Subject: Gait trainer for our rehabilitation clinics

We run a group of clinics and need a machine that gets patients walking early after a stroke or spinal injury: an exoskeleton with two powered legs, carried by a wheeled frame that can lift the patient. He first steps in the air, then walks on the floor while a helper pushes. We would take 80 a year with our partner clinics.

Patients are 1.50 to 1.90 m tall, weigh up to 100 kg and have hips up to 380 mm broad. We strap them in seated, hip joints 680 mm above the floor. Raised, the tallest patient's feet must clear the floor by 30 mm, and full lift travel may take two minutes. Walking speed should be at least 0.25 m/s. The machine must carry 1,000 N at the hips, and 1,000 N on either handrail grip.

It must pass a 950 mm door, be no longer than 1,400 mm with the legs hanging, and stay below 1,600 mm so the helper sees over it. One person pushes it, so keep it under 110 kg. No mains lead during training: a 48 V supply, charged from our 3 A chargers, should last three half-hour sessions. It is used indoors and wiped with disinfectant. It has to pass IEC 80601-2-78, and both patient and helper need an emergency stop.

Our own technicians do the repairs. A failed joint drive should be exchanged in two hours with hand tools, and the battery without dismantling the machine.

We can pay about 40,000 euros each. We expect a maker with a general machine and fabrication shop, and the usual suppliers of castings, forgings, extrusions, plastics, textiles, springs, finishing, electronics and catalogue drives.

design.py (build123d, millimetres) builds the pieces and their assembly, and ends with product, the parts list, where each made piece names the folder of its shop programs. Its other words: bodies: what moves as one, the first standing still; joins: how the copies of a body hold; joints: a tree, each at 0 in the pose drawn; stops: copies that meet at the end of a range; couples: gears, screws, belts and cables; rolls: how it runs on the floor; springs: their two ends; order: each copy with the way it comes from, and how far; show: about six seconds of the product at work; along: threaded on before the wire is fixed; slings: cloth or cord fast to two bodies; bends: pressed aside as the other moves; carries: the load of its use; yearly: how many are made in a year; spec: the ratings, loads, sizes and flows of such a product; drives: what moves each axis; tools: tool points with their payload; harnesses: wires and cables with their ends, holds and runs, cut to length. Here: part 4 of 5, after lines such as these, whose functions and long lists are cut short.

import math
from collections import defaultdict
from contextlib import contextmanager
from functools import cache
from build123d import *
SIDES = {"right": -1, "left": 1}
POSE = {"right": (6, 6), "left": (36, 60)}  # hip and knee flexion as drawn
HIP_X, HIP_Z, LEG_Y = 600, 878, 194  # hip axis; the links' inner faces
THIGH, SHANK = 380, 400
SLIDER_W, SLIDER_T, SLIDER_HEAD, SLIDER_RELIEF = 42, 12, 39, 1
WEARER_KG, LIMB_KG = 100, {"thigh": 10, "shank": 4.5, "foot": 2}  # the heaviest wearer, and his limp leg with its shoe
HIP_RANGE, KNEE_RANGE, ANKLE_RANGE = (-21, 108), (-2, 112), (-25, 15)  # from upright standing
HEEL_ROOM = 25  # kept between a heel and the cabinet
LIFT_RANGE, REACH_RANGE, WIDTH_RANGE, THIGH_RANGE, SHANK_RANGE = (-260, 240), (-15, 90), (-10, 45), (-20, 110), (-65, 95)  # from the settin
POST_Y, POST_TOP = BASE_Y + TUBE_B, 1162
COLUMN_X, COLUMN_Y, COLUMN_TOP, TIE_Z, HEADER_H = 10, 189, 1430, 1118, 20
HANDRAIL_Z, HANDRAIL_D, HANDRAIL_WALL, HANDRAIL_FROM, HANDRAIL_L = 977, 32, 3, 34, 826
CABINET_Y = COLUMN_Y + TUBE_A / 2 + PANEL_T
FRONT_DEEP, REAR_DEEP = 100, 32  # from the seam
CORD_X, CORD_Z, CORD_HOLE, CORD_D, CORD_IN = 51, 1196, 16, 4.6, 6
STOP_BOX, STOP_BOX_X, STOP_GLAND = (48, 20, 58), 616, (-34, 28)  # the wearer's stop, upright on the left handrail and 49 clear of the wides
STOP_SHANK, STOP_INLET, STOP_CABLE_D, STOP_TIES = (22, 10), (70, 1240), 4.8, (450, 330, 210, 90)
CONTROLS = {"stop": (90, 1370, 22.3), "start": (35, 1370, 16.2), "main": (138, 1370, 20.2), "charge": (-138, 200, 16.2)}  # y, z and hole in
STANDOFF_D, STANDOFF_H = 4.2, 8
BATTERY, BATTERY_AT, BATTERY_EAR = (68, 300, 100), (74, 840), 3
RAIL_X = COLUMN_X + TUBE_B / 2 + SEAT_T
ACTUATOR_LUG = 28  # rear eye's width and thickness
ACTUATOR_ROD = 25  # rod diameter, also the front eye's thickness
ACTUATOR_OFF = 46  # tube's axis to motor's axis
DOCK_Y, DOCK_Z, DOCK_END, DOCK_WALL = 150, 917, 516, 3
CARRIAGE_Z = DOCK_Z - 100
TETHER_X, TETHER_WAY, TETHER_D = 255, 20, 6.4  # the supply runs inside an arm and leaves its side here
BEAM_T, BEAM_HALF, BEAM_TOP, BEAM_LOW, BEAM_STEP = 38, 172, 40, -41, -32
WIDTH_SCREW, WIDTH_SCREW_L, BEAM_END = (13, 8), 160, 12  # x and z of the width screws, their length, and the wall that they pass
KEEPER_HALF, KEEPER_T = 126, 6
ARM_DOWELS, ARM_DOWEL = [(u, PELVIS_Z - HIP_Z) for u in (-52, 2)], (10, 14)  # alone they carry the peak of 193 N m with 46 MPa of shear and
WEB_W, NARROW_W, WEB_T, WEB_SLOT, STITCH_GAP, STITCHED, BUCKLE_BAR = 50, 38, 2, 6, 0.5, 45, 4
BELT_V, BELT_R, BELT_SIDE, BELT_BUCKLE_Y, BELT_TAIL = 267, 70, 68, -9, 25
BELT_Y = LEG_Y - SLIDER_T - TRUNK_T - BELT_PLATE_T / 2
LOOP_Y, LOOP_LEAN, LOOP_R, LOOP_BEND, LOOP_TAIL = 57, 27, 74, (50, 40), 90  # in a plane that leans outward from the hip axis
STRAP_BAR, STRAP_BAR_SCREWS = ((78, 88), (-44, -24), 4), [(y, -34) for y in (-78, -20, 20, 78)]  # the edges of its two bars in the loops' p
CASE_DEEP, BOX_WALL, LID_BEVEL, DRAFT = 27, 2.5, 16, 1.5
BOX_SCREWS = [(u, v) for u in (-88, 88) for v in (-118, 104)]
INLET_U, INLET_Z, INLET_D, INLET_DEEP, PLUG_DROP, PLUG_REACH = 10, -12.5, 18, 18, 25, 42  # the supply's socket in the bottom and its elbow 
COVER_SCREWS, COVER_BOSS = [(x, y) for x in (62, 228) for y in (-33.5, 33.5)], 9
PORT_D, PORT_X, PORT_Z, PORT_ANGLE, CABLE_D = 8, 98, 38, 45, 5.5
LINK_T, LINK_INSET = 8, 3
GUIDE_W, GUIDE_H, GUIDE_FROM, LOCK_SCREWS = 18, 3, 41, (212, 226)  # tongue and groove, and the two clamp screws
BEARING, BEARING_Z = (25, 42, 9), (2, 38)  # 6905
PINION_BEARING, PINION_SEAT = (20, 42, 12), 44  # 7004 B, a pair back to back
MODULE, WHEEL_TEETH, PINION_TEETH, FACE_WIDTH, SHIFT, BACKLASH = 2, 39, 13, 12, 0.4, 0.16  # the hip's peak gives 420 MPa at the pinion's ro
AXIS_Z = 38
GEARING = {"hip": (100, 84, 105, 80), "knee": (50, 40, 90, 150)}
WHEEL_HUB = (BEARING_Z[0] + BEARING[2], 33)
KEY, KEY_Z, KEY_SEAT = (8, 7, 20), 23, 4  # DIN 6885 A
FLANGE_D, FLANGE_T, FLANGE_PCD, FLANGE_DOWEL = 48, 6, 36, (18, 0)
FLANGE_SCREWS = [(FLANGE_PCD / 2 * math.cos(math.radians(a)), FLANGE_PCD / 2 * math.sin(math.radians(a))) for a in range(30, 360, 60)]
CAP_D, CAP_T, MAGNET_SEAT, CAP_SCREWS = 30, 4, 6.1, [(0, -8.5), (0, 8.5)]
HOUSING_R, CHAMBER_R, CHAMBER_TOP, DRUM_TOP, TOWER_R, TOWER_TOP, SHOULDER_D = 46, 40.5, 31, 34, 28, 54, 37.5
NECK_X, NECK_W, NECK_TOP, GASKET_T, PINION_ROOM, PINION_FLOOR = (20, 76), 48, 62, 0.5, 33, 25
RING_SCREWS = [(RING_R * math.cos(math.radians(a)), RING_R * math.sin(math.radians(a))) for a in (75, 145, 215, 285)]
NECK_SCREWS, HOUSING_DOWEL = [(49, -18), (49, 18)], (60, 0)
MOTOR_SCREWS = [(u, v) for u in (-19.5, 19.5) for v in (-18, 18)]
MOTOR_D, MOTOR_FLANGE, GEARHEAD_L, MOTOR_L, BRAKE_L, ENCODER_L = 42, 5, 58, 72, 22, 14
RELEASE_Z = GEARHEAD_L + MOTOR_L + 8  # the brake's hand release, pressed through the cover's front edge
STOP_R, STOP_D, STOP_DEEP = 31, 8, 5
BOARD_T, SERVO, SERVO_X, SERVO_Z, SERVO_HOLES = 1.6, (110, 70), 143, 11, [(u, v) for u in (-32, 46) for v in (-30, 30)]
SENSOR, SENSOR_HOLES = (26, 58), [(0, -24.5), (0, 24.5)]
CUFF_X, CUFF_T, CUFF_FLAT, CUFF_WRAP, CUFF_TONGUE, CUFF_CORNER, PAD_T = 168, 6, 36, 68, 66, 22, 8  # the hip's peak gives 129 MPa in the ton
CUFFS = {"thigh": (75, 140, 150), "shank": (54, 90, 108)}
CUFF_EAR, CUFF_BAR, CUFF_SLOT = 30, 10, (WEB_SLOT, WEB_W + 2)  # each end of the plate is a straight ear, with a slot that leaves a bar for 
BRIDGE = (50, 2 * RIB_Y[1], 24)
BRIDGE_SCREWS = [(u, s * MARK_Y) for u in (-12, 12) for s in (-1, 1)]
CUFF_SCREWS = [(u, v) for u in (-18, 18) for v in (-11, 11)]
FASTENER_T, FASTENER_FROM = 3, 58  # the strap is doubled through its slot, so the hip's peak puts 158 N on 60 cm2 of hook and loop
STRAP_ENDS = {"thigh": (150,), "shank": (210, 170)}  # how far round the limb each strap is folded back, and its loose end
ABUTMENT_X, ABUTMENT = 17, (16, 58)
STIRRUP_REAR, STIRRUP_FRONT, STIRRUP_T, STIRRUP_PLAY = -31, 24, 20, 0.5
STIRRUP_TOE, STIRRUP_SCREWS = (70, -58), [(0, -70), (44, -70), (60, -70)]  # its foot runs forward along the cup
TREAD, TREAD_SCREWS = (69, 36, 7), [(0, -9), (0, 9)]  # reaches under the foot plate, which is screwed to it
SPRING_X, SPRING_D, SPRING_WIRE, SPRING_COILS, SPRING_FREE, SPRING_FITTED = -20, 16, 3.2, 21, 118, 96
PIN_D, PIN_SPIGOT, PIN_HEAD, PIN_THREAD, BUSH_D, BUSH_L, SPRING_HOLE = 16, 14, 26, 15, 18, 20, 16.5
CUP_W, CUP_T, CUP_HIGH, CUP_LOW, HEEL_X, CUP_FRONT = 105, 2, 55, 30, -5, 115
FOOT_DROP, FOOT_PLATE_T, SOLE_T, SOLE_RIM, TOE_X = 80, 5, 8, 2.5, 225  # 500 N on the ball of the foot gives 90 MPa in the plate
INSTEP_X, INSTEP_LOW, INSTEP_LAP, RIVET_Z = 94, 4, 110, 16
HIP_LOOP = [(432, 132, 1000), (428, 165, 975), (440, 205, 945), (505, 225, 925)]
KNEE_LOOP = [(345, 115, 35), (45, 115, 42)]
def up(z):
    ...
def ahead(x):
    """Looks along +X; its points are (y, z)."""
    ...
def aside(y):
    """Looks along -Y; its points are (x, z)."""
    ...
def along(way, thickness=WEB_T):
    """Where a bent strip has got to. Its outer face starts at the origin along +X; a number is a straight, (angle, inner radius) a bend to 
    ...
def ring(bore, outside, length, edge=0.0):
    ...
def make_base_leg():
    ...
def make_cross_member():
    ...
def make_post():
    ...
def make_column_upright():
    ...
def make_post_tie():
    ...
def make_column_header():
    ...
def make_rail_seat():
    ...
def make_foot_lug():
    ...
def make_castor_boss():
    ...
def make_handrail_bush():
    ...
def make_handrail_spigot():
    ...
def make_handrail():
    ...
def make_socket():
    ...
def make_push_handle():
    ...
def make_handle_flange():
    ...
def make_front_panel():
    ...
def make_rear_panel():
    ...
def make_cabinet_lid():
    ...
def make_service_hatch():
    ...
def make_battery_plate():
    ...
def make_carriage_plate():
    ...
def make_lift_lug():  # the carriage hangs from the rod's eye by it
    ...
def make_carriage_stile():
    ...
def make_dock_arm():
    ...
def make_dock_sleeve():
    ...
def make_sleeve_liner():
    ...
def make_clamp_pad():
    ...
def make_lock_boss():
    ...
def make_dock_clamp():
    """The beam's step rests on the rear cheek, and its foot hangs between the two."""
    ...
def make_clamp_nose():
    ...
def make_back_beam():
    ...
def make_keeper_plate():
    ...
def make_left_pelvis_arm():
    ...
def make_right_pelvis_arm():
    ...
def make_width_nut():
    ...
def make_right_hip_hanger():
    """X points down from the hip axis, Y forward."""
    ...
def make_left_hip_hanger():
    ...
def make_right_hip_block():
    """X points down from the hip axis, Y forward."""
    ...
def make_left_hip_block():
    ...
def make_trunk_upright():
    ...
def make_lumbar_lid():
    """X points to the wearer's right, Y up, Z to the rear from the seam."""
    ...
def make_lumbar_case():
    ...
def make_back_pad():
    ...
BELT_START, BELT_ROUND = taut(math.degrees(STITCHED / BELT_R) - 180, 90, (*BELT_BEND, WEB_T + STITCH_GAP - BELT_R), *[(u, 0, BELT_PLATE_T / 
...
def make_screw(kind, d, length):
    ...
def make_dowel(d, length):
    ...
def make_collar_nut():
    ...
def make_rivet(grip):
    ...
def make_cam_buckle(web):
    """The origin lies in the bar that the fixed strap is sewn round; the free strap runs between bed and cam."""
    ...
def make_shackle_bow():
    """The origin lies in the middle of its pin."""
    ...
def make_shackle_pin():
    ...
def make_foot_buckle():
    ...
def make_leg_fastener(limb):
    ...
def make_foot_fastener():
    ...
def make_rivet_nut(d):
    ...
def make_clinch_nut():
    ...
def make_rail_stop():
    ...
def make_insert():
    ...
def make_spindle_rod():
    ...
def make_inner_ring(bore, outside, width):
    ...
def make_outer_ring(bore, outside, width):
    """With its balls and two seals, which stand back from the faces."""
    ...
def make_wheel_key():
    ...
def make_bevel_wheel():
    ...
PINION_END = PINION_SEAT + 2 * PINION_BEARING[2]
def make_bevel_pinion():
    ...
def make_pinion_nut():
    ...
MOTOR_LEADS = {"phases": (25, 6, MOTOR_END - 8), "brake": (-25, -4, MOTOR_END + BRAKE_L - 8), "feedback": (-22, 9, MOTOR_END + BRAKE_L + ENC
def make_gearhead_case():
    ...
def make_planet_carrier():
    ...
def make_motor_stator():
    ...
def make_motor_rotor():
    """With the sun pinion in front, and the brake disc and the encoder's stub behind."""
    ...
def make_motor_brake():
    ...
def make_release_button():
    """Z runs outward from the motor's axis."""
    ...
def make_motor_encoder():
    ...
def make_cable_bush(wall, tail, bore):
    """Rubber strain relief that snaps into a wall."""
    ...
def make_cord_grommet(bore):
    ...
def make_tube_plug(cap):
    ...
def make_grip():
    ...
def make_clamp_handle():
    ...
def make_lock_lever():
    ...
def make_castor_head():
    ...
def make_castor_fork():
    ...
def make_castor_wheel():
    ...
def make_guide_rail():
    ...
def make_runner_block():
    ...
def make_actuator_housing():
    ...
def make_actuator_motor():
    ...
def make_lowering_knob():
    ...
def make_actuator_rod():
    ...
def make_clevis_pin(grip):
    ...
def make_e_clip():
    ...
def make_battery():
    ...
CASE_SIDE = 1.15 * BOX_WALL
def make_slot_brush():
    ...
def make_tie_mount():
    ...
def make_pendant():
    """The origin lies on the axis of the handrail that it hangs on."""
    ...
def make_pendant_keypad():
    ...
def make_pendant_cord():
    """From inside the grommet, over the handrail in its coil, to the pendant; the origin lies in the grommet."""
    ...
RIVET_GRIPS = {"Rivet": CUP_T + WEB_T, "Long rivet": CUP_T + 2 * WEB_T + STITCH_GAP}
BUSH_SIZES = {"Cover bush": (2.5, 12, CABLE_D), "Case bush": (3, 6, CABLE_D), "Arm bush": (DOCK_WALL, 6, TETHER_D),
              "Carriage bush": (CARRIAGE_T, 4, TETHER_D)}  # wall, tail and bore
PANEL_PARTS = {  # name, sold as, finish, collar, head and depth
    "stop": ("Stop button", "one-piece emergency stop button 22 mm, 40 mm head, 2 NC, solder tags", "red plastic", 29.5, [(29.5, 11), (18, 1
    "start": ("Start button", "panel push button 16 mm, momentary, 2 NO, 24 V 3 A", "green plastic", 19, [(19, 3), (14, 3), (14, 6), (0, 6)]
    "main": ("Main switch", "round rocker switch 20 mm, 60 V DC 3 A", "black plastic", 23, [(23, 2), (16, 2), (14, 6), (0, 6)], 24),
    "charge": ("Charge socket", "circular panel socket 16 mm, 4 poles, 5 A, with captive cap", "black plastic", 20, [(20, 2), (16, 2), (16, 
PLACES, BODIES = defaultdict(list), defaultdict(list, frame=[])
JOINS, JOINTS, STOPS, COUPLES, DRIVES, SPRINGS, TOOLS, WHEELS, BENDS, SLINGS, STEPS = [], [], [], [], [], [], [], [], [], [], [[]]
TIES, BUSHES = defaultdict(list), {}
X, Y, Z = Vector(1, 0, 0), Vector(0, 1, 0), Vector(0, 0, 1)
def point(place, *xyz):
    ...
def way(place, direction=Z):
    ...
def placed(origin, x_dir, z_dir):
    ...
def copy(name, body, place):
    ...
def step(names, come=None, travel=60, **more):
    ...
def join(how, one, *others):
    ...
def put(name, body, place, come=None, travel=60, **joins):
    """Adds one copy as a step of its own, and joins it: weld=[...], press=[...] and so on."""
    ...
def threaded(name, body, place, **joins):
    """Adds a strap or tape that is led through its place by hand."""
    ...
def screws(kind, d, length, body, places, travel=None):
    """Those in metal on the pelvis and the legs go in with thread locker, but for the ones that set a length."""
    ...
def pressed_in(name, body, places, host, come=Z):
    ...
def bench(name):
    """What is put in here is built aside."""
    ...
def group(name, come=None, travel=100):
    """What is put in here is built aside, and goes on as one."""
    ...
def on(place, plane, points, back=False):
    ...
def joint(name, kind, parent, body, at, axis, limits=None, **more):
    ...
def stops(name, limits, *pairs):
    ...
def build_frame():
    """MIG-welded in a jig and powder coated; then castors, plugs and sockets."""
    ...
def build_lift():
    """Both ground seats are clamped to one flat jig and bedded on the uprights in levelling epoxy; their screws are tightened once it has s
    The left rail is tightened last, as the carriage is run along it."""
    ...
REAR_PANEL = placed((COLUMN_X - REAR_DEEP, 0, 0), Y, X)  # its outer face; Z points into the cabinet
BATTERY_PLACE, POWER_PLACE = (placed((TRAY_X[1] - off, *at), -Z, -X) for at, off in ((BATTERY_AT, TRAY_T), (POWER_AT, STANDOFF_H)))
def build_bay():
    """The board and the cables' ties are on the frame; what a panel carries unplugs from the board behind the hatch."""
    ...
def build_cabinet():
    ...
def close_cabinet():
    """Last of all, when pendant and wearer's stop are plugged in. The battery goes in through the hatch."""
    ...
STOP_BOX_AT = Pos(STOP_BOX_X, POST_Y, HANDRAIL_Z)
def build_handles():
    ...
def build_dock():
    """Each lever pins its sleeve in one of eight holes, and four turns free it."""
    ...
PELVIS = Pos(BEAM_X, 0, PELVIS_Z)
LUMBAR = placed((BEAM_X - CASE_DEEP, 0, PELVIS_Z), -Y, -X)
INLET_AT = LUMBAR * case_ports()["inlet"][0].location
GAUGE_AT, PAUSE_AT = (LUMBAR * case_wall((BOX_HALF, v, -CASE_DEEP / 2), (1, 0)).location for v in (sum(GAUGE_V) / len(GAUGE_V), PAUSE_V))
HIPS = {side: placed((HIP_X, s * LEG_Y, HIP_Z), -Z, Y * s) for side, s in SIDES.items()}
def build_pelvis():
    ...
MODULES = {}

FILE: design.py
def build_module(name, s, upper, sense, flexion, limits, parent, body):
    """One hip or knee drive. upper is the joint's place on the link above; sense is 1 where flexion turns about the module's own Z."""
    turn, drive = sense * flexion, name.split()[1]
    planets, rated, peak, speed = GEARING[drive]
    at, pinion_body, rotor_body = upper * Rot(0, 0, turn), f"{name} pinion", f"{name} rotor"
    out, inward, down = way(at), way(at, -Z), way(at, X)
    ratio = -sense * WHEEL_TEETH / PINION_TEETH
    axis = at * placed((0, 0, AXIS_Z), Y, X)
    spun, motor = Rot(0, 0, ratio * flexion), axis * Pos(0, 0, NECK_X[1])

    def bearing(kind, place, bodies, come, seats):
        rings = [copy(f"{kind} bearing {which} ring", owner, place) for which, owner in zip(("inner", "outer"), bodies)]
        step(rings, come, 40)
        for one, seat in zip(rings, seats):
            join("press", one, seat)

    with group(f"{name} module", out, 40):
        link = put("Link", body, at)
        shaft, housing = copy("Output shaft", parent, upper), copy("Gear housing", body, at)
        bearing("Joint", at * Pos(0, 0, BEARING_Z[0]), (parent, body), inward, (shaft, link))
        pin = put("Stop pin", body, at * Pos(*stop_pin_at(s), -SLIDER_RELIEF - STOP_DEEP), inward, 20, press=[link])
        put("Dowel", body, at * Pos(*HOUSING_DOWEL, GUIDE_H + 0.5), out, 20, press=[link])
        step([shaft], inward)
        put("Dowel", parent, upper * Pos(*FLANGE_DOWEL, -SLIDER_RELIEF - 10.5), inward, 20, press=[shaft])
        put("Wheel key", parent, upper * placed((BEARING[0] / 2 - KEY_SEAT, 0, KEY_Z), Z, X), way(upper, X), 15)
        wheel = put("Bevel wheel", parent, upper * Pos(0, 0, AXIS_Z) * Rot(180, 0, 0), out, press=[shaft])
        put("Wheel spacer", parent, upper * Pos(0, 0, WHEEL_HUB[1]), out)
        put("Housing gasket", body, at * Pos(0, 0, LINK_T), out)
        with group(f"{name} gear head", out, 60):
            step([housing])
            with group(f"{name} pinion set", down, 60):
                pinion = put("Bevel pinion", pinion_body, axis * spun)
                for k in range(2):
                    bearing("Pinion", axis * Pos(0, 0, PINION_SEAT + k * PINION_BEARING[2]), (pinion_body, body), down, (pinion, housing))
                put("Pinion nut", pinion_body, axis * Pos(0, 0, PINION_END), down, 15)
            put("Bearing ring", body, axis * Pos(0, 0, PINION_END), down, 20)
            unit = {part: copy(f"{drive.title()} {part}", body, motor) for part in ("gearhead case", "motor stator", "motor brake", "motor encoder")}
            carrier, rotor = copy(f"{drive.title()} planet carrier", pinion_body, motor * spun), copy(f"{drive.title()} motor rotor", rotor_body, motor)
            step([*unit.values(), carrier, rotor], down, 40)
            join("glue", carrier, pinion)  # retaining compound keeps the key from fretting as the torque reverses
            screws("Cap", 4, 12, body, on(motor, up(MOTOR_FLANGE), MOTOR_SCREWS), 190)
        screws("Countersunk", 5, 16, body, on(at, Plane.XY, NECK_SCREWS, back=True))
        screws("Cap", 3, 12, body, on(at, up(3.2), RING_SCREWS, back=True))
        bearing("Joint", at * Pos(0, 0, BEARING_Z[1]), (parent, body), out, (shaft, housing))
        top = upper * Pos(0, 0, BEARING_Z[1] + BEARING[2])
        cap = put("Shaft cap", parent, top, out, 20)
        screws("Countersunk", 4, 12, parent, on(top, up(CAP_T), CAP_SCREWS))
        put("Angle magnet", parent, top * Pos(0, 0, CAP_T - 3), out, 20, glue=[cap])
        board = copy("Servo board" if drive == "hip" else "Knee servo board", body, at * Pos(SERVO_X, 0, SERVO_Z))
        step([board], path=[way(at, Z * 1.3), way(at, X * 200)])  # it slides in under the motor
        screws("Button", 3, 6, body, on(at * Pos(SERVO_X, 0, SERVO_Z), up(BOARD_T), SERVO_HOLES), 60)
        sensor = put("Encoder board", body, at * Pos(0, 0, TOWER_TOP), out, 20)
        screws("Button", 3, 6, body, on(at, up(TOWER_TOP + BOARD_T), SENSOR_HOLES))
    screws("Countersunk", 5, 10, parent, on(upper, up(-SLIDER_T), FLANGE_SCREWS, back=True))
    travel = [a - flexion for a in limits]
    joint(name, "hinge", parent, body, point(at, 0, 0, 20), way(at, Z * sense), travel)
    joint(pinion_body, "hinge", body, pinion_body, point(axis, 0, 0, PINION_SEAT), down)
    joint(rotor_body, "hinge", body, rotor_body, point(motor, 0, 0, GEARHEAD_L), down)
    COUPLES.append({"follows": pinion_body, "drive": name, "ratio": ratio, "between": [pinion, wheel]})
    COUPLES.append({"follows": rotor_body, "drive": pinion_body, "ratio": planets, "between": [rotor, carrier], "unit": True})
    DRIVES.append({"joint": name, "by": [unit["motor stator"], rotor], "rated": rated, "peak": peak, "speed": speed, "brake": True})
    MODULES[name] = {"at": at, "body": body, "board": board, "sensor": sensor, "housing": housing, **unit}
    return pin, travel


def build_slider(name, piece, module, length, travel, body):
    at = module["at"]
    slider = put(piece, body, at * Pos(length, 0, 0), way(at, -Z), 20)
    seats = on(at, up(-SLIDER_T), [(x, 0) for x in LOCK_SCREWS], back=True)
    washers = [copy("Washer", module["body"], seat) for seat in seats]
    step(washers, way(at, -Z), 10)
    upper, lower = screws("Button", 6, 25, module["body"], [seat * Pos(0, 0, 1.6) for seat in seats])
    joint(name, "slide", module["body"], body, point(at, LOCK_SCREWS[0], 0, 0), way(at, X), travel, holds_by=[washers[0], slider], after={"lift": travel[1]})
    stops(name, travel, [slider, lower], [slider, upper])
    return slider


def build_foot(side, s, ankle, strut):
    body, inward, downward = f"{side} foot", way(ankle, -Z), way(ankle, X)
    stirrup_at = ankle * placed((0, 0, -SLIDER_T - STIRRUP_PLAY - STIRRUP_T / 2), Y * -s, -X)
    floor = stirrup_at * Pos(0, -s * (STIRRUP_T + CUP_W) / 2, -FOOT_DROP)
    with group(f"{side} shoe", downward, 100):
        plate = put("Foot plate", body, floor)
        put(f"{side.title()} heel cup", body, floor * Pos(CUP_FRONT, CUP_W / 2, 0) * Rot(0, 0, 180), way(floor), weld=[plate])  # TIG
        put("Sole", body, floor * Pos(0, 0, -FOOT_PLATE_T - SOLE_T * (s < 0)) * Rot(90 - 90 * s, 0, 0), downward, glue=[plate])
        stirrup = put(f"{side.title()} stirrup", body, stirrup_at, way(ankle), 90)
        screws("Button", 5, 14, body, on(stirrup_at, aside(-s * (STIRRUP_T / 2 + CUP_T)), STIRRUP_SCREWS, s < 0))
        screws("Countersunk", 5, 12, body, on(floor, Plane.XY, TREAD_SCREWS))
        put("Ankle bush", body, ankle * Pos(0, 0, -SLIDER_T - STIRRUP_PLAY - (STIRRUP_T + BUSH_L) / 2), way(ankle), 20, press=[stirrup])
        outer, inner = (floor * placed((INSTEP_X, s * y, INSTEP_LOW), Z, X * -s) for y in (CUP_W / 2, -CUP_W / 2 - WEB_T))
        with group(f"{side} foot buckle", way(ankle), 20):
            put("Foot buckle", body, outer * RING_AT)
            short = threaded("Buckle strap", body, outer)
        instep = threaded("Foot strap", body, inner)
        threaded("Foot fastener", body, inner * along(INSTEP_WAY) * Rot(0, 0, 180), sew=[instep])
        for name, strap, rivets in (("Rivet", instep, on(inner, aside(0), INSTEP_RIVETS)), ("Long rivet", short, on(outer, aside(2 * WEB_T + STITCH_GAP), INSTEP_RIVETS, back=True))):
            pair = [copy(name, body, place) for place in rivets]
            step(pair, way(rivets[0]), 15)
            join("stake", strap, *pair)
        seat = stirrup_at * Pos(SPRING_X, 0, ABUTMENT_X - SPRING_FITTED)
        SPRINGS.append({"copy": put("Toe spring", body, seat, way(seat)), "from": [body, point(seat)], "to": [f"{side} strut", point(seat, 0, 0, SPRING_FITTED)]})
        put("Thrust washer", body, ankle * Pos(0, 0, -SLIDER_T - STIRRUP_PLAY), way(ankle), 10)
    put("Ankle pin", f"{side} strut", ankle * Pos(0, 0, -SLIDER_T), inward, 35, press=[strut])
    put("Ankle washer", f"{side} strut", ankle, way(ankle), 10)
    screws("Button", 6, 12, f"{side} strut", [ankle * Pos(0, 0, 1.6)])
    joint(f"{side} ankle", "hinge", f"{side} strut", body, stirrup_at.position, -Y, ANKLE_RANGE, after={"lift": 120}, holds_by="load")  # the wearer's foot balances the spring
    stops(f"{side} ankle", ANKLE_RANGE, [stirrup, strut])
    TOOLS.append({"on": plate, "at": point(floor, 40, 0, 0), "payload_kg": LIMB_KG["foot"]})


def build_leg(side, s):
    hip, knee = POSE[side]
    pin, travel = build_module(f"{side} hip", s, HIPS[side], -s, hip, HIP_RANGE, f"{side} pelvis side", f"{side} thigh")
    stops(f"{side} hip", travel, [pin, f"{side.title()} hip hanger-1"])
    thigh = MODULES[f"{side} hip"]
    slider = build_slider(f"{side} thigh length", "Thigh slider", thigh, THIGH, THIGH_RANGE, f"{side} thigh slider")
    pin, travel = build_module(f"{side} knee", s, thigh["at"] * Pos(THIGH, 0, 0), s, knee, KNEE_RANGE, f"{side} thigh slider", f"{side} shank")
    stops(f"{side} knee", travel, [pin, slider])
    shank = MODULES[f"{side} knee"]
    strut = build_slider(f"{side} shank length", "Ankle strut", shank, SHANK, SHANK_RANGE, f"{side} strut")
    build_foot(side, s, shank["at"] * Pos(SHANK, 0, 0), strut)


LIMBS = {"hip": ("thigh", ("top", "foot")), "knee": ("shank", ("rear",))}  # each drive's limb, and the ports of its cover that are used


def close_leg(side, s):
    """The cables are threaded through both covers on the bench, and only then housed and plugged. Then covers and cuffs go on."""
    for name, (limb, ports) in LIMBS.items():
        module = MODULES[f"{side} {name}"]
        at, body = module["at"], module["body"]
        with bench(f"{side} {limb} cover"):
            shell = put("Inner shell", body, at)
            pressed_in("Insert", body, on(at, up(LINK_T), COVER_SCREWS, back=True), shell)
            cover = put(f"{side.title()} leg cover", body, at, way(at), 20, glue=[shell])
            for port in ports:
                place = at * cover_ports(s)[port].location
                module[port] = put("Cover bush", body, place, way(place), 12, snap=[cover]), place
    for name, (limb, _) in LIMBS.items():
        module = MODULES[f"{side} {name}"]
        at, body, inward = module["at"], module["body"], way(module["at"], -Z)
        step([f"@{side} {limb} cover"], way(at), 75)
        screws("Countersunk", 3, 25, body, on(at, up(-SLIDER_T), COVER_SCREWS, back=True), 40)
        release = at * placed((NECK_X[1] + RELEASE_Z, 0, AXIS_Z), X, Y * -s)
        put("Release button", body, release, way(release), 35)
        bridge, radius = at * Pos(CUFF_X, 0, 0), CUFFS[limb][0]
        put("Cuff bridge", body, bridge, inward, 30)
        screws("Cap", 5, 16, body, on(bridge, up(-SLIDER_T - 5), BRIDGE_SCREWS, back=True), 40)
        wrap, middle = s if limb == "thigh" else -s, CUFF_EAR + CUFF_FLAT / 2  # the plate lies behind the thigh and in front of the shin
        cuff_at = bridge * placed((0, -wrap * middle, -BRIDGE[2]), Y * wrap, X * -wrap)
        plate = put(f"{limb.title()} cuff", body, cuff_at, inward, 20)
        screws("Countersunk", 5, 16, body, on(cuff_at, aside(CUFF_T), [(middle + v, u) for u, v in CUFF_SCREWS], back=True))
        put(f"{limb.title()} pad", body, cuff_at * Pos(CUFF_EAR + CUFF_FLAT, CUFF_T, 0), way(at, X if limb == "thigh" else -X), CUFFS[limb][2], glue=[plate])
        strap = threaded(f"{limb.title()} strap", body, cuff_at * strap_path(limb)[0], tie=[plate])  # wound round the bar and box-stitched
        tape = cuff_at * Pos(CUFF_EAR, CUFF_T + radius) * Rot(0, 0, -min(STRAP_ENDS[limb][0], 180)) * Pos(0, -radius - WEB_T - FASTENER_T)
        threaded(f"{limb.title()} fastener", body, tape, sew=[strap])
        TOOLS.append({"on": plate, "at": point(cuff_at, middle, CUFF_T + radius, 0), "payload_kg": LIMB_KG[limb]})


def close_pelvis():
    with group("lumbar lid", -X, 60):
        lid = put("Lumbar lid", "dock", LUMBAR)
        pressed_in("Insert", "dock", on(LUMBAR, Plane.XY, BOX_SCREWS, back=True), lid)
    screws("Button", 3, 8, "dock", on(LUMBAR, up(-BOX_WALL), BOX_SCREWS, back=True), 40)
    put("Back pad", "dock", PELVIS * ahead(BEAM_T + KEEPER_T).location, X, 30, glue=["Keeper plate-1"])


def build_harness():
    """Each leg loop hangs from steel at both ends, so the wearer stays up if any one buckle is opened; the belt carries none of his weight."""
    starts = {side: placed((HIP_X, s * BELT_Y, HIP_Z + BELT_V), X, Z * -s) * BELT_START for side, s in SIDES.items()}
    threaded("Right waist belt", "right pelvis side", starts["right"])  # each strap is folded round its bar and box-stitched
    clasp = copy("Belt buckle", "right pelvis side", starts["right"] * along(BELT_WAYS["right"][:len(BELT_ROUND) + 1]) * Pos(0, WEB_T + BUCKLE_BAR / 2))
    STEPS[-1].insert(-1, {"put": [clasp], "from": list(X), "travel": 30})
    belt = threaded("Left waist belt", "left pelvis side", starts["left"])
    join("clamp", clasp, belt)
    SLINGS.append([belt, "left pelvis side", "right pelvis side"])
    at = PELVIS * ahead(BEAM_T + KEEPER_T).location
    bar = put("Strap bar", "dock", at, X, 30)
    screws("Countersunk", 5, 25, "dock", on(at, up(STRAP_BAR[2]), STRAP_BAR_SCREWS), 40)
    for side, s in SIDES.items():
        body = f"{side} pelvis side"
        seat = Pos(HIP_X, s * LOOP_Y, HIP_Z) * Rot(90 - s * LOOP_LEAN, 0, 0) * Rot(0, 0, LOOP_BEND[0] - 90) * Pos(-LOOP_SEAT[0], -LOOP_R)
        strand = seat * along(LOOP_SEAT)
        eye = strand * Pos(STRAND_L, EYE_OFF) * Rot(90 + 90 * s, 0, 180)
        put("Shackle bow", body, eye, X, 30)
        put("Shackle pin", body, eye, way(eye), 32, linked=[f"{side.title()} belt plate-1"])
        buckle = put("Loop buckle", body, strand * Pos(BUCKLE_AT, HANGER_OFF - BUCKLE_BAR / 2) * Rot(0, 180, 0), X, 30)
        threaded("Loop hanger", body, strand * Pos(BUCKLE_AT, HANGER_OFF) * along(HANGER_FOOT).inverse())
        loop = threaded("Leg loop", "dock", seat * along(LOOP_REAR).inverse(), tie=[bar])
        threaded("Loop pad", "dock", seat * Pos(0, WEB_T), glue=[loop])
        join("clamp", buckle, loop)
        SLINGS.append([loop, "dock", body])


build_frame()
build_bay()
build_lift()
build_cabinet()
build_dock()
build_pelvis()
for side, s in SIDES.items():
    build_leg(side, s)
for side, s in SIDES.items():
    close_leg(side, s)
close_pelvis()
build_harness()
build_handles()
close_cabinet()

# ---------------------------------------------------------------- wiring
# Rails: BATTERY 48 V behind the pack's 25 A fuse (AWG12 silicone, 38 A). +48V for the drives: 20 A fuse, then DC relays K1 and K2 in series.
#   LIFT 24 V 5 A: 5 A fuse, relay K3 and a converter. CONTROL 24 V: 1 A fuse, main switch and a converter. Servo and controller boards make their own 12 V, 5 V and 3.3 V.
# Charger, 3 A: J6, a 5 A fuse and a diode, which leaves the socket dead, then J9 and the pack's own charging lead. The charger's plug bridges poles 3 and 4, so that
#   relay K8 opens both stop channels. The supervisor also reads the charger's voltage and the pack's thermistor, and holds the drives off for either.
# Stop: the rear button (J5) and the wearer's (J8) lie in series in each of two channels. Channel A drops K1 and the pendant, channel B drops K2 and K3; the brakes close.
#   Start latches both again. A supervisor then precharges the bus before K2 closes, and refuses to start if either relay has stuck.
# Lift actuator, 5 A: relays K6 and K7, J3, harness Lift; the pendant works their coils through J4.
# Legs: the Tether (AWG12) plugs into the lumbar box and carries 17.6 A with all four motors at their rating. Each leg has a slow 10 A fuse for its 8.8 A (AWG16), 15 A for
#   the seconds of a peak; supply and CAN bus go through the hip cable and on through the knee cable. The knee board's second bus socket stays free.
# CAN: one line from knee to knee, a screened twisted pair with 120 ohm on each knee board. Each length's screen is spliced to its GND lead at the upper end only.
# Each joint: motor (4.2 A; at peak 5.3 A in a hip, 9 A in a knee) on its servo board's J3, encoder, Hall sensors and thermistor on J4, brake (0.13 A) on J5, absolute encoder on J6.
# Charge gauge and pause button: controller board J4, harness Gauge.
HARNESSES = []
MOTOR_AMPS, JOINT_AMPS = 4.2, 4.4
SUPPLY = [("GND", "AWG12 black PTFE", 4 * JOINT_AMPS), ("+48V", "AWG12 red PTFE", 4 * JOINT_AMPS)]
SLEEVE, TIE_HIGH, PAIR_D = "black sleeve", 8.5, 3


def socket(board, ref, **more):
    return {"board": board, "ref": ref, **more}


def lead(unit, place, by="lead", pitch=2.5):
    return {"on": unit, "by": by, "at": point(place), "out": way(place), "row": way(place, X), "pitch": pitch}


def gripped(bush, **more):
    return {"by": bush[0], "at": point(bush[1]), "along": way(bush[1]), **more}


def taped(module, y, z):
    return {"by": "tape", "on": module["housing"], "at": point(module["at"], sum(NECK_X) / 2, y, z), "along": way(module["at"], X)}


def tied(key):
    return {f"{key} {k}": {"tie": mount, "at": point(place, 0, 0, TIE_HIGH), "along": way(place, X)} for k, (mount, place) in enumerate(TIES[key], 1)}


def tie_to_tie(key):
    """The holds of a run, and the lengths between them; it has slack where it changes its line."""
    run = [f"{key} 1"]
    for k, ((_, last), (_, place)) in enumerate(zip(TIES[key], TIES[key][1:]), 2):
        gap = Vector(point(place, 0, 0, TIE_HIGH)) - Vector(point(last, 0, 0, TIE_HIGH))
        aslant = gap.cross(Vector(way(place, X))).length
        run += [round(gap.length + aslant / 4), f"{key} {k}"]
    return run


def harness(name, after, a, b, runs, cores, holds=None):
    """Pin to pin between two ends; a core is its net, its wire and its current."""
    HARNESSES.append({"name": name, "after": after, "ends": {"a": a, "b": b}, "holds": holds or {}, "runs": runs,
                      "wires": [[net, f"a.{pin}", f"b.{pin}", *wire] for pin, (net, *wire) in enumerate(cores, 1)]})
    return HARNESSES[-1]


def wire_module(name):
    module = MODULES[name]
    at, board, after, title = module["at"], module["board"], f"@{name} module", name.capitalize()
    signals = zip(("+5V", "GND", "ENC_A", "ENC_B", "HALL_U", "HALL_V", "HALL_W", "HEAT"), ("red", "black", "white", "grey", "yellow", "green", "blue", "violet"))
    for kind, unit, ref, pitch, length, cores in (
            ("phases", "motor stator", "J3", 2.6, 45, [(net, f"AWG18 {colour} silicone", MOTOR_AMPS) for net, colour in zip("UVW", ("yellow", "green", "blue"))]),
            ("feedback", "motor encoder", "J4", 1.1, 92, [(net, f"AWG28 {colour} silicone", 0.05) for net, colour in signals]),
            ("brake", "motor brake", "J5", 2, 48, [("BRAKE_48V", "AWG26 red silicone", 0.13), ("BRAKE", "AWG26 black silicone", 0.13)])):
        y, z, x = MOTOR_LEADS[kind]
        outlet = at * placed((NECK_X[1] + x, y, AXIS_Z + z), Z, -X)
        harness(f"{title} {kind}", after, lead(module[unit], outlet, pitch=pitch), socket(board, ref), [["a", length, "b"]], cores)
    cores = [(net, f"AWG28 {colour} silicone", 0.02) for net, colour in (("+3V3", "red"), ("GND", "black"), ("SDA", "white"), ("SCL", "yellow"))]
    way_round = [point(at, *p) for p in ((-28, 8, 56), (-24, 24, 51), (0, 32, 49))]
    harness(f"{title} angle", after, socket(module["sensor"], "J1"), socket(board, "J6"), [["a", 113, *way_round, "tape", 69, "b"]], cores, {"tape": taped(module, NECK_W / 2 + 1.3, TOWER_TOP - 3)})


def leg_cable(name, after, a, b, runs, plus, joints, holds):
    amps = joints * JOINT_AMPS
    cable = harness(name, after, a, b, runs, [(plus, "AWG16 brown PTFE", amps), ("GND", "AWG16 black PTFE", amps)], holds)
    cable["cables"] = [{"kind": "2x0.34 screened twisted pair robot cable", "d": PAIR_D, "from": "a", "to": "b",
                        "cores": [["CAN_H", "3", "3", "white", 0.05], ["CAN_L", "4", "4", "blue", 0.05]]}]

def wire_leg(side, s):
    """Inside the covers the cables have slack, so that a cover lifts 130 with its plugs in; the drive under it is 62 high."""
    thigh, shank, rail = MODULES[f"{side} hip"], MODULES[f"{side} knee"], f"{side.upper()}_48V"
    front, rear = ("J1", "J2")[::-s]
    inside = lambda module, *points: [point(module["at"], x, s * y, z) for x, y, z in points]
    plug = lambda board, ref: socket(board, ref, fitted_in_place=True, keyed="like sockets carry the same bus")
    hip_loop, threading = [[x, s * y, z] for x, y, z in HIP_LOOP], shank["rear"][0]
    leg_cable(f"{side.title()} hip cable", threading, plug("Controller board-1", "J2" if s < 0 else "J3"), plug(thigh["board"], front),
              [["a", 90, "case"], {"via": ["case", 370, *hip_loop, *inside(thigh, (-92, 12, PORT_Z)), "top"], "cover": SLEEVE},
               ["top", 228, *inside(thigh, (-33, -22, 40), (0, -40, 42), (60, -33, 30), (105, -30, 48)), "b"]],
              f"{rail}>+48V", 2, {"case": gripped(BUSHES[side]), "top": gripped(thigh["top"])})
    knee_loop = [*inside(thigh, KNEE_LOOP[0]), *inside(shank, KNEE_LOOP[1])]
    round_tower = inside(shank, (72, 29, 38), (20, 36, 39), (-28, 28, 39), (-40, 0, 39), (-28, -28, 39), (5, -37, 39))
    leg_cable(f"{side.title()} knee cable", threading, plug(thigh["board"], rear), plug(shank["board"], front),
              [["a", 196, *inside(thigh, (142, 29, 50), (185, 32, 28), (225, 29, 44), (252, 10, 30)), "foot"], {"via": ["foot", 360, *knee_loop, "rear"], "cover": SLEEVE},
               ["rear", 283, *round_tower, "tape", 93, *inside(shank, (105, -31, 44)), "b"]],
              "+48V", 1, {"foot": gripped(thigh["foot"]), "rear": gripped(shank["rear"]), "tape": taped(shank, -s * (NECK_W / 2 + 2.6), PORT_Z + 2)})


def wire_cabinet():
    power = lambda ref, **more: socket("Power board-1", ref, **more)
    tags = lambda key, by, pitch: lead(f"{PANEL_PARTS[key][0]}-1", REAR_PANEL * Pos(*CONTROLS[key][:2], PANEL_PARTS[key][-1]), by, pitch)
    pair = lambda size, amps, minus, plus: [(minus, f"{size} black silicone", amps), (plus, f"{size} red silicone", amps)]
    panel, top = "@rear panel", lambda v: BATTERY_PLACE * placed((-BATTERY[1] / 2, v, 40), Y, -X)
    harness("Battery", "Battery-1", lead("Battery-1", top(-30), pitch=5), power("J1", keyed="pins on the board"), [["a", 135, "b"]], pair("AWG12", 21, "GND", "BATTERY"))
    pack = harness("Battery charging", "Battery-1", lead("Battery-1", top(0)), power("J9"), [["a", 95, "b"]],
                   [*pair("AWG18", 3, "CHARGE_RETURN", "PACK_CHARGE")[::-1], ("PACK_HEAT", "AWG22 white silicone", 0.01), ("GND", "AWG22 grey silicone", 0.01)])
    pack["wires"][3][2] = "b.5"
    harness("Main switch", panel, tags("main", "spade 4.8", 8), power("J7"), [["a", 150, "b"]], [(net, "AWG22 red silicone", 0.3) for net in ("TO_SWITCH", "MAIN")])
    harness("Charger", panel, tags("charge", "solder", 3), power("J6"), [["a", 145, *tie_to_tie("charge"), 110, "b"]],
            [*pair("AWG18", 3, "CHARGE_RETURN", "CHARGE")[::-1], ("INHIBIT", "AWG22 white silicone", 0.02), ("GND", "AWG22 grey silicone", 0.02)], tied("charge"))
    gland = PLACES["Actuator housing"][0] * placed((-0.9 * ACTUATOR_OFF, 0, ACTUATOR_LUG / 2 - 16), Y, -Z)
    lift = harness("Lift", "Carriage bush-1", lead("Actuator housing-1", gland), power("J3"), [["a", 160, *tie_to_tie("lift"), 110, "b"]], pair("AWG18", 5, "LIFT_A", "LIFT_B"), tied("lift"))
    lift["wires"][1][2] = "b.3"
    channels = zip(("FEED_A", "LOOP_A", "FEED_B", "LOOP_B"), ("red", "orange", "red", "violet"))
    buttons = harness("Buttons", panel, tags("stop", "solder", 4), power("J5"), [["a", 150, "b"], ["b", 160, "start"]], [(net, f"AWG22 {colour}", 0.1) for net, colour in channels])
    buttons["ends"]["start"] = tags("start", "solder", 3)
    latches = zip(("SAFE_A", "RUN_A", "SAFE_B", "RUN_B"), ("yellow", "green", "grey", "blue"))
    buttons["wires"] += [[net, f"start.{pin}", f"b.{pin + 4}", f"AWG22 {colour}", 0.1] for pin, (net, colour) in enumerate(latches, 1)]
    cord = placed((CORD_X, CORD_IN - CABINET_Y, CORD_Z), X, Y)
    harness("Pendant", "Pendant cord-1", lead("Pendant cord-1", cord, pitch=1.5), power("J4", fitted_in_place=True), [["a", 90, *tie_to_tie("pendant"), 190, [52, 52, 1390], [30, 48, 1315], "b"]],
            [(net, f"AWG24 {colour}", 0.05) for net, colour in (("SAFE_A", "brown"), ("UP", "white"), ("DOWN", "blue"))], tied("pendant"))
    hang = [RAIL_X, 35 - DOCK_Y, CARRIAGE_Z - 310]
    plug = INLET_AT * Pos(0, PLUG_REACH, PLUG_DROP)
    harness("Tether", "Supply plug-1", power("J2", keyed="sleeves on the board"),
            {"on": "Supply socket-1", "drawn": "Supply plug-1", "by": "push-pull 2", "at": point(plug), "out": way(plug, Y), "amps": 35, "mm2": 4, "fitted_in_place": True},
            [["a", 105, *tie_to_tie("tether")[::-1]],
             {"via": ["tether 1", 450, hang, *tie_to_tie("carriage"), 108, "plate", 202, [TETHER_X - 25, -DOCK_Y - 5, DOCK_Z], "arm", 305, "b"], "cover": SLEEVE}],
            SUPPLY,
            {**{key: {**tie, "after": "Carriage bush-1"} for key, tie in (tied("tether") | tied("carriage")).items()},
             "plate": gripped(BUSHES["carriage"], after="Carriage bush-1"), "arm": gripped(BUSHES["arm"])})


def wire_wearer_stop():
    under = HANDRAIL_Z - (HANDRAIL_D + STOP_CABLE_D) / 2
    holds = {f"rail {k}": {"tie": "Handrail-2", "at": [x, POST_Y, under], "along": list(X)} for k, x in enumerate(STOP_TIES, 1)}
    cores = zip(("LOOP_A", "SAFE_A", "LOOP_B", "SAFE_B"), ("brown", "white", "blue", "black"))
    gland = STOP_BOX_AT * placed((STOP_GLAND[0], 0, STOP_GLAND[1]), Y, -X)
    beside = [STOP_BOX_X - 95, POST_Y + HANDRAIL_D / 2 + 4, HANDRAIL_Z + 3]
    run = ["a", 150, beside, "rail 1", 120, "rail 2", 120, "rail 3", 120, "rail 4", 122, "stop 1", 130, "stop 2", 160, "wall", 100, "inlet 1", 90, "b"]
    HARNESSES.append({"name": "Wearer stop", "after": TIES["stop"][-1][0], "ends": {"a": lead("Stop box-1", gland), "b": socket("Power board-1", "J8", fitted_in_place=True)},
                      "holds": {**holds, **tied("stop"), **tied("inlet"), "wall": gripped(BUSHES["stop"])}, "runs": [run],
                      "cables": [{"kind": "4x0.25 cable", "d": STOP_CABLE_D, "from": "a", "to": "b", "cores": [[net, str(pin), str(pin), colour, 0.1] for pin, (net, colour) in enumerate(cores, 1)]}]})


def wire_lumbar_box():
    board, behind = "Controller board-1", lambda place, deep: place * Pos(0, 0, -deep) * Rot(180, 0, 0)
    harness("Inlet", board, lead("Supply socket-1", behind(INLET_AT, INLET_DEEP), "solder", 6), socket(board, "J1"), [["a", 48, "b"]], SUPPLY)
    bars = zip(("BAR_1", "BAR_2", "BAR_3", "BAR_4", "GND"), ("red", "orange", "yellow", "green", "black"))
    gauge = harness("Gauge", board, lead("Charge gauge-1", behind(GAUGE_AT, CASE_SIDE + 6), pitch=1.5), socket(board, "J4"), [["a", 160, "b"], ["b", 145, "pause"]],
                    [(net, f"AWG26 {colour}", 0.02) for net, colour in bars])
    gauge["ends"]["pause"] = lead("Pause button-1", behind(PAUSE_AT, 14))
    gauge["wires"] += [["PAUSE", "pause.1", "b.6", "AWG26 white", 0.01], ["GND", "pause.2", "b.7", "AWG26 black", 0.01]]


wire_cabinet()
wire_wearer_stop()
wire_lumbar_box()
for name in MODULES:
    wire_module(name)
for side, s in SIDES.items():
    wire_leg(side, s)

# ---------------------------------------------------------------- at work
# Hip, knee and ankle at each tenth of a stride from heel strike. The pelvis keeps its height, so the stance knee bends: the sole rolls from heel to toe
# within 7 of the floor. In the last three, the swing, hip and knee lift the toe 18 above it even if the spring only holds the foot square.
GAIT = [(13, 17, 10), (5, 11, 6), (-2, 6, 8), (-8, 7, 12), (-12, 15, 15), (-1, 40, 15), (6, 53, 7), (22, 71, 5), (35, 64, 5), (31, 37, 5)]
STRIDE, STRIDE_SECONDS, WALKING_LIFT = 720, 2.5, -7


def heel_room(hip, knee):
    """The least gap between sole and cabinet at any setting: longest legs, dock right back, and the ankle at its worst."""
    thigh, shank = math.radians(-hip), math.radians(knee - hip)
    ankle = (THIGH + THIGH_RANGE[1]) * math.sin(thigh) + (SHANK + SHANK_RANGE[1]) * math.sin(shank)
    return HIP_X + REACH_RANGE[0] - COLUMN_X - FRONT_DEEP - ankle - math.hypot(CUP_W / 2 + SOLE_RIM - HEEL_X, FOOT_DROP + FOOT_PLATE_T + SOLE_T)


# The controller refuses any hip and knee angles that leave less than HEEL_ROOM by this sum, so it need not know how dock and legs are set.
assert min(heel_room(hip, knee) for hip, knee, _ in GAIT) >= HEEL_ROOM


def stride(phase):
    lags = (0, len(GAIT) // 2)
    return {f"{side} {name}": angle - drawn for side, lag in zip(SIDES, lags) for name, angle, drawn in zip(("hip", "knee", "ankle"), GAIT[(phase + lag) % len(GAIT)], (*POSE[side], 0))}


def walk(first, count, rolling):
    return [{"move": stride(first + k) | ({"roll": k * STRIDE / len(GAIT)} if rolling else {}), "seconds": STRIDE_SECONDS / len(GAIT), "steady": True} for k in range(1, count + 1)]


SEATED = {f"{side} {name}": 80 - drawn for side in SIDES for name, drawn in zip(("hip", "knee"), POSE[side])}
SHOW = [{"move": SEATED, "seconds": 0.6}, {"move": {"lift": LIFT_RANGE[0]}, "seconds": 0.7}, {"move": {"lift": 160, **stride(3)}, "seconds": 1.3}, *walk(3, 5, False),
        {"move": {"lift": WALKING_LIFT}, "seconds": 0.6}, *walk(8, 10, True)]


def copies(name, piece):
    return [place * piece for place in PLACES[name]]


if __name__ == "__main__":
    assembly = Compound(children=[
        *copies("Base leg", make_base_leg()),  # Base leg
        *copies("Cross member", make_cross_member()),  # Cross member
        *copies("Post", make_post()),  # Post
        *copies("Column upright", make_column_upright()),  # Column upright
        *copies("Post tie", make_post_tie()),  # Post tie
        *copies("Column header", make_column_header()),  # Column header
        *copies("Rail seat", make_rail_seat()),  # Rail seat
        *copies("Foot lug", make_foot_lug()),  # Foot lug
        *copies("Castor boss", make_castor_boss()),  # Castor boss
        *copies("Battery plate", make_battery_plate()),  # Battery plate
        *copies("Handrail spigot", make_handrail_spigot()),  # Handrail spigot
        *copies("Handrail bush", make_handrail_bush()),  # Handrail bush
        *copies("Carriage plate", make_carriage_plate()),  # Carriage plate
        *copies("Lift lug", make_lift_lug()),  # Lift lug
        *copies("Carriage stile", make_carriage_stile()),  # Carriage stile
        *copies("Dock arm", make_dock_arm()),  # Dock arm
        *copies("Dock sleeve", make_dock_sleeve()),  # Dock sleeve
        *copies("Lock boss", make_lock_boss()),  # Lock boss
        *copies("Clamp pad", make_clamp_pad()),  # Clamp pad
        *copies("Front panel", make_front_panel()),  # Front panel
        *copies("Rear panel", make_rear_panel()),  # Rear panel
        *copies("Cabinet lid", make_cabinet_lid()),  # Cabinet lid
        *copies("Service hatch", make_service_hatch()),  # Service hatch
        *copies("Push handle", make_push_handle()),  # Push handle
        *copies("Handle flange", make_handle_flange()),  # Handle flange
        *copies("Socket", make_socket()),  # Socket
        *copies("Left heel cup", make_left_heel_cup()),  # Left heel cup
        *copies("Right heel cup", make_right_heel_cup()),  # Right heel cup
        *copies("Foot plate", make_foot_plate()),  # Foot plate
        *copies("Left belt plate", make_left_belt_plate()),  # Left belt plate
        *copies("Right belt plate", make_right_belt_plate()),  # Right belt plate
        *copies("Strap bar", make_strap_bar()),  # Strap bar
        *copies("Wheel spacer", make_wheel_spacer()),  # Wheel spacer
        *copies("Bearing ring", make_bearing_ring()),  # Bearing ring
        *copies("Shaft cap", make_shaft_cap()),  # Shaft cap
        *copies("Handrail", make_handrail()),  # Handrail
        *copies("Back beam", make_back_beam()),  # Back beam
        *copies("Keeper plate", make_keeper_plate()),  # Keeper plate
        *copies("Left pelvis arm", make_left_pelvis_arm()),  # Left pelvis arm
        *copies("Right pelvis arm", make_right_pelvis_arm()),  # Right pelvis arm
        *copies("Left hip block", make_left_hip_block()),  # Left hip block
        *copies("Right hip block", make_right_hip_block()),  # Right hip block
        *copies("Trunk upright", make_trunk_upright()),  # Trunk upright
        *copies("Cuff bridge", make_cuff_bridge()),  # Cuff bridge
        *copies("Left hip hanger", make_left_hip_hanger()),  # Left hip hanger
        *copies("Right hip hanger", make_right_hip_hanger()),  # Right hip hanger
        *copies("Gear housing", make_gear_housing()),  # Gear housing
        *copies("Thigh slider", make_thigh_slider()),  # Thigh slider
        *copies("Ankle strut", make_ankle_strut()),  # Ankle strut
        *copies("Left stirrup", make_left_stirrup()),  # Left stirrup
        *copies("Right stirrup", make_right_stirrup()),  # Right stirrup
        *copies("Link", make_link()),  # Link
        *copies("Thigh cuff", make_thigh_cuff()),  # Thigh cuff
        *copies("Shank cuff", make_shank_cuff()),  # Shank cuff
        *copies("Ankle pin", make_ankle_pin()),  # Ankle pin
        *copies("Output shaft", make_output_shaft()),  # Output shaft
        *copies("Width nut", make_width_nut()),  # Width nut
        *copies("Dock clamp", make_dock_clamp()),  # Dock clamp
        *copies("Clamp nose", make_clamp_nose()),  # Clamp nose
        *copies("Toe spring", make_toe_spring()),  # Toe spring
        *copies("Left leg cover", make_left_leg_cover()),  # Left leg cover
        *copies("Right leg cover", make_right_leg_cover()),  # Right leg cover
        *copies("Lumbar lid", make_lumbar_lid()),  # Lumbar lid
        *copies("Lumbar case", make_lumbar_case()),  # Lumbar case
        *copies("Inner shell", make_inner_shell()),  # Inner shell
        *copies("Sleeve liner", make_sleeve_liner()),  # Sleeve liner
        *copies("Housing gasket", make_housing_gasket()),  # Housing gasket
        *copies("Sole", make_sole()),  # Sole
        *copies("Back pad", make_back_pad()),  # Back pad
        *copies("Thigh pad", make_thigh_pad()),  # Thigh pad
        *copies("Shank pad", make_shank_pad()),  # Shank pad
        *copies("Right waist belt", make_right_waist_belt()),  # Right waist belt
        *copies("Left waist belt", make_left_waist_belt()),  # Left waist belt
        *copies("Leg loop", make_leg_loop()),  # Leg loop
        *copies("Loop pad", make_loop_pad()),  # Loop pad
        *copies("Loop hanger", make_loop_hanger()),  # Loop hanger
        *copies("Thigh strap", make_thigh_strap()),  # Thigh strap
        *copies("Shank strap", make_shank_strap()),  # Shank strap
        *copies("Foot strap", make_foot_strap()),  # Foot strap
        *copies("Buckle strap", make_buckle_strap()),  # Buckle strap
        *copies("Servo board", make_servo_board()),  # Servo board
        *copies("Knee servo board", make_knee_servo_board()),  # Knee servo board
        *copies("Encoder board", make_encoder_board()),  # Encoder board
        *copies("Controller board", make_controller_board()),  # Controller board
        *copies("Power board", make_power_board()),  # Power board
        *copies("Hip gearhead case", make_gearhead_case()),  # Hip gearhead case
        *copies("Knee gearhead case", make_gearhead_case()),  # Knee gearhead case
        *copies("Hip planet carrier", make_planet_carrier()),  # Hip planet carrier
        *copies("Knee planet carrier", make_planet_carrier()),  # Knee planet carrier
        *copies("Hip motor stator", make_motor_stator()),  # Hip motor stator
        *copies("Knee motor stator", make_motor_stator()),  # Knee motor stator
        *copies("Hip motor rotor", make_motor_rotor()),  # Hip motor rotor
        *copies("Knee motor rotor", make_motor_rotor()),  # Knee motor rotor
        *copies("Hip motor brake", make_motor_brake()),  # Hip motor brake
        *copies("Knee motor brake", make_motor_brake()),  # Knee motor brake
        *copies("Hip motor encoder", make_motor_encoder()),  # Hip motor encoder
        *copies("Knee motor encoder", make_motor_encoder()),  # Knee motor encoder
        *copies("Release button", make_release_button()),  # Release button
        *copies("Bevel wheel", make_bevel_wheel()),  # Bevel wheel
        *copies("Bevel pinion", make_bevel_pinion()),  # Bevel pinion
        *copies("Pinion nut", make_pinion_nut()),  # Pinion nut
        *copies("Joint bearing inner ring", make_inner_ring(*BEARING)),  # Joint bearing inner ring
        *copies("Pinion bearing inner ring", make_inner_ring(*PINION_BEARING)),  # Pinion bearing inner ring
        *copies("Joint bearing outer ring", make_outer_ring(*BEARING)),  # Joint bearing outer ring
        *copies("Pinion bearing outer ring", make_outer_ring(*PINION_BEARING)),  # Pinion bearing outer ring
        *copies("Wheel key", make_wheel_key()),  # Wheel key
        *copies("Stop pin", make_dowel(STOP_D, 14)),  # Stop pin
        *copies("Dowel", make_dowel(5, 10)),  # Dowel
        *copies("Arm dowel", make_dowel(*ARM_DOWEL)),  # Arm dowel
        *copies("Angle magnet", make_dowel(6, 3)),  # Angle magnet
        *copies("Insert", make_insert()),  # Insert
        *copies("Rivet nut M4", make_rivet_nut(4)),  # Rivet nut M4
        *copies("Rivet nut M5", make_rivet_nut(5)),  # Rivet nut M5
        *copies("Clinch nut", make_clinch_nut()),  # Clinch nut
        *copies("Rail stop", make_rail_stop()),  # Rail stop
        *copies("Standoff", ring(3, STANDOFF_D, STANDOFF_H)),  # Standoff
        *copies("Washer", ring(6.4, 12, 1.6)),  # Washer
        *copies("Ankle washer", ring(6.4, 18, 1.6)),  # Ankle washer
        *copies("Width screw", make_screw("Cap", 8, WIDTH_SCREW_L)),  # Width screw
        *copies("Collar nut", make_collar_nut()),  # Collar nut
        *copies("Rivet", make_rivet(RIVET_GRIPS["Rivet"])),  # Rivet
        *copies("Long rivet", make_rivet(RIVET_GRIPS["Long rivet"])),  # Long rivet
        *copies("Belt buckle", make_cam_buckle(WEB_W)),  # Belt buckle
        *copies("Loop buckle", make_cam_buckle(NARROW_W)),  # Loop buckle
        *copies("Shackle bow", make_shackle_bow()),  # Shackle bow
        *copies("Shackle pin", make_shackle_pin()),  # Shackle pin
        *copies("Foot buckle", make_foot_buckle()),  # Foot buckle
        *copies("Foot fastener", make_foot_fastener()),  # Foot fastener
        *copies("Thigh fastener", make_leg_fastener("thigh")),  # Thigh fastener
        *copies("Shank fastener", make_leg_fastener("shank")),  # Shank fastener
        *copies("E-clip", make_e_clip()),  # E-clip
        *copies("Clamp spindle", make_spindle_rod()),  # Clamp spindle
        *copies("Foot pin", make_clevis_pin(ACTUATOR_LUG)),  # Foot pin
        *copies("Rod pin", make_clevis_pin(ACTUATOR_ROD)),  # Rod pin
        *copies("Ankle bush", ring(PIN_D, BUSH_D, BUSH_L, 0.2)),  # Ankle bush
        *copies("Thrust washer", ring(PIN_D + 0.1, PIN_HEAD, STIRRUP_PLAY)),  # Thrust washer
        *copies("Castor head", make_castor_head()),  # Castor head
        *copies("Castor fork", make_castor_fork()),  # Castor fork
        *copies("Castor wheel", make_castor_wheel()),  # Castor wheel
        *copies("Guide rail", make_guide_rail()),  # Guide rail
        *copies("Runner block", make_runner_block()),  # Runner block
        *copies("Actuator housing", make_actuator_housing()),  # Actuator housing
        *copies("Actuator motor", make_actuator_motor()),  # Actuator motor
        *copies("Actuator rod", make_actuator_rod()),  # Actuator rod
        *copies("Lowering knob", make_lowering_knob()),  # Lowering knob
        *copies("Leg plug", make_tube_plug(3)),  # Leg plug
        *copies("Post cap", make_tube_plug(6)),  # Post cap
        *copies("Grip", make_grip()),  # Grip
        *copies("Clamp handle", make_clamp_handle()),  # Clamp handle
        *copies("Lock lever", make_lock_lever()),  # Lock lever
        *copies("Cover bush", make_cable_bush(*BUSH_SIZES["Cover bush"])),  # Cover bush
        *copies("Case bush", make_cable_bush(*BUSH_SIZES["Case bush"])),  # Case bush
        *copies("Arm bush", make_cable_bush(*BUSH_SIZES["Arm bush"])),  # Arm bush
        *copies("Carriage bush", make_cable_bush(*BUSH_SIZES["Carriage bush"])),  # Carriage bush
        *copies("Cord grommet", make_cord_grommet(CORD_D)),  # Cord grommet
        *copies("Stop cable grommet", make_cord_grommet(STOP_CABLE_D)),  # Stop cable grommet
        *copies("Slot brush", make_slot_brush()),  # Slot brush
        *copies("Tie mount", make_tie_mount()),  # Tie mount
        *copies("Pendant", make_pendant()),  # Pendant
        *copies("Pendant keypad", make_pendant_keypad()),  # Pendant keypad
        *copies("Pendant cord", make_pendant_cord()),  # Pendant cord
        *copies("Battery", make_battery()),  # Battery
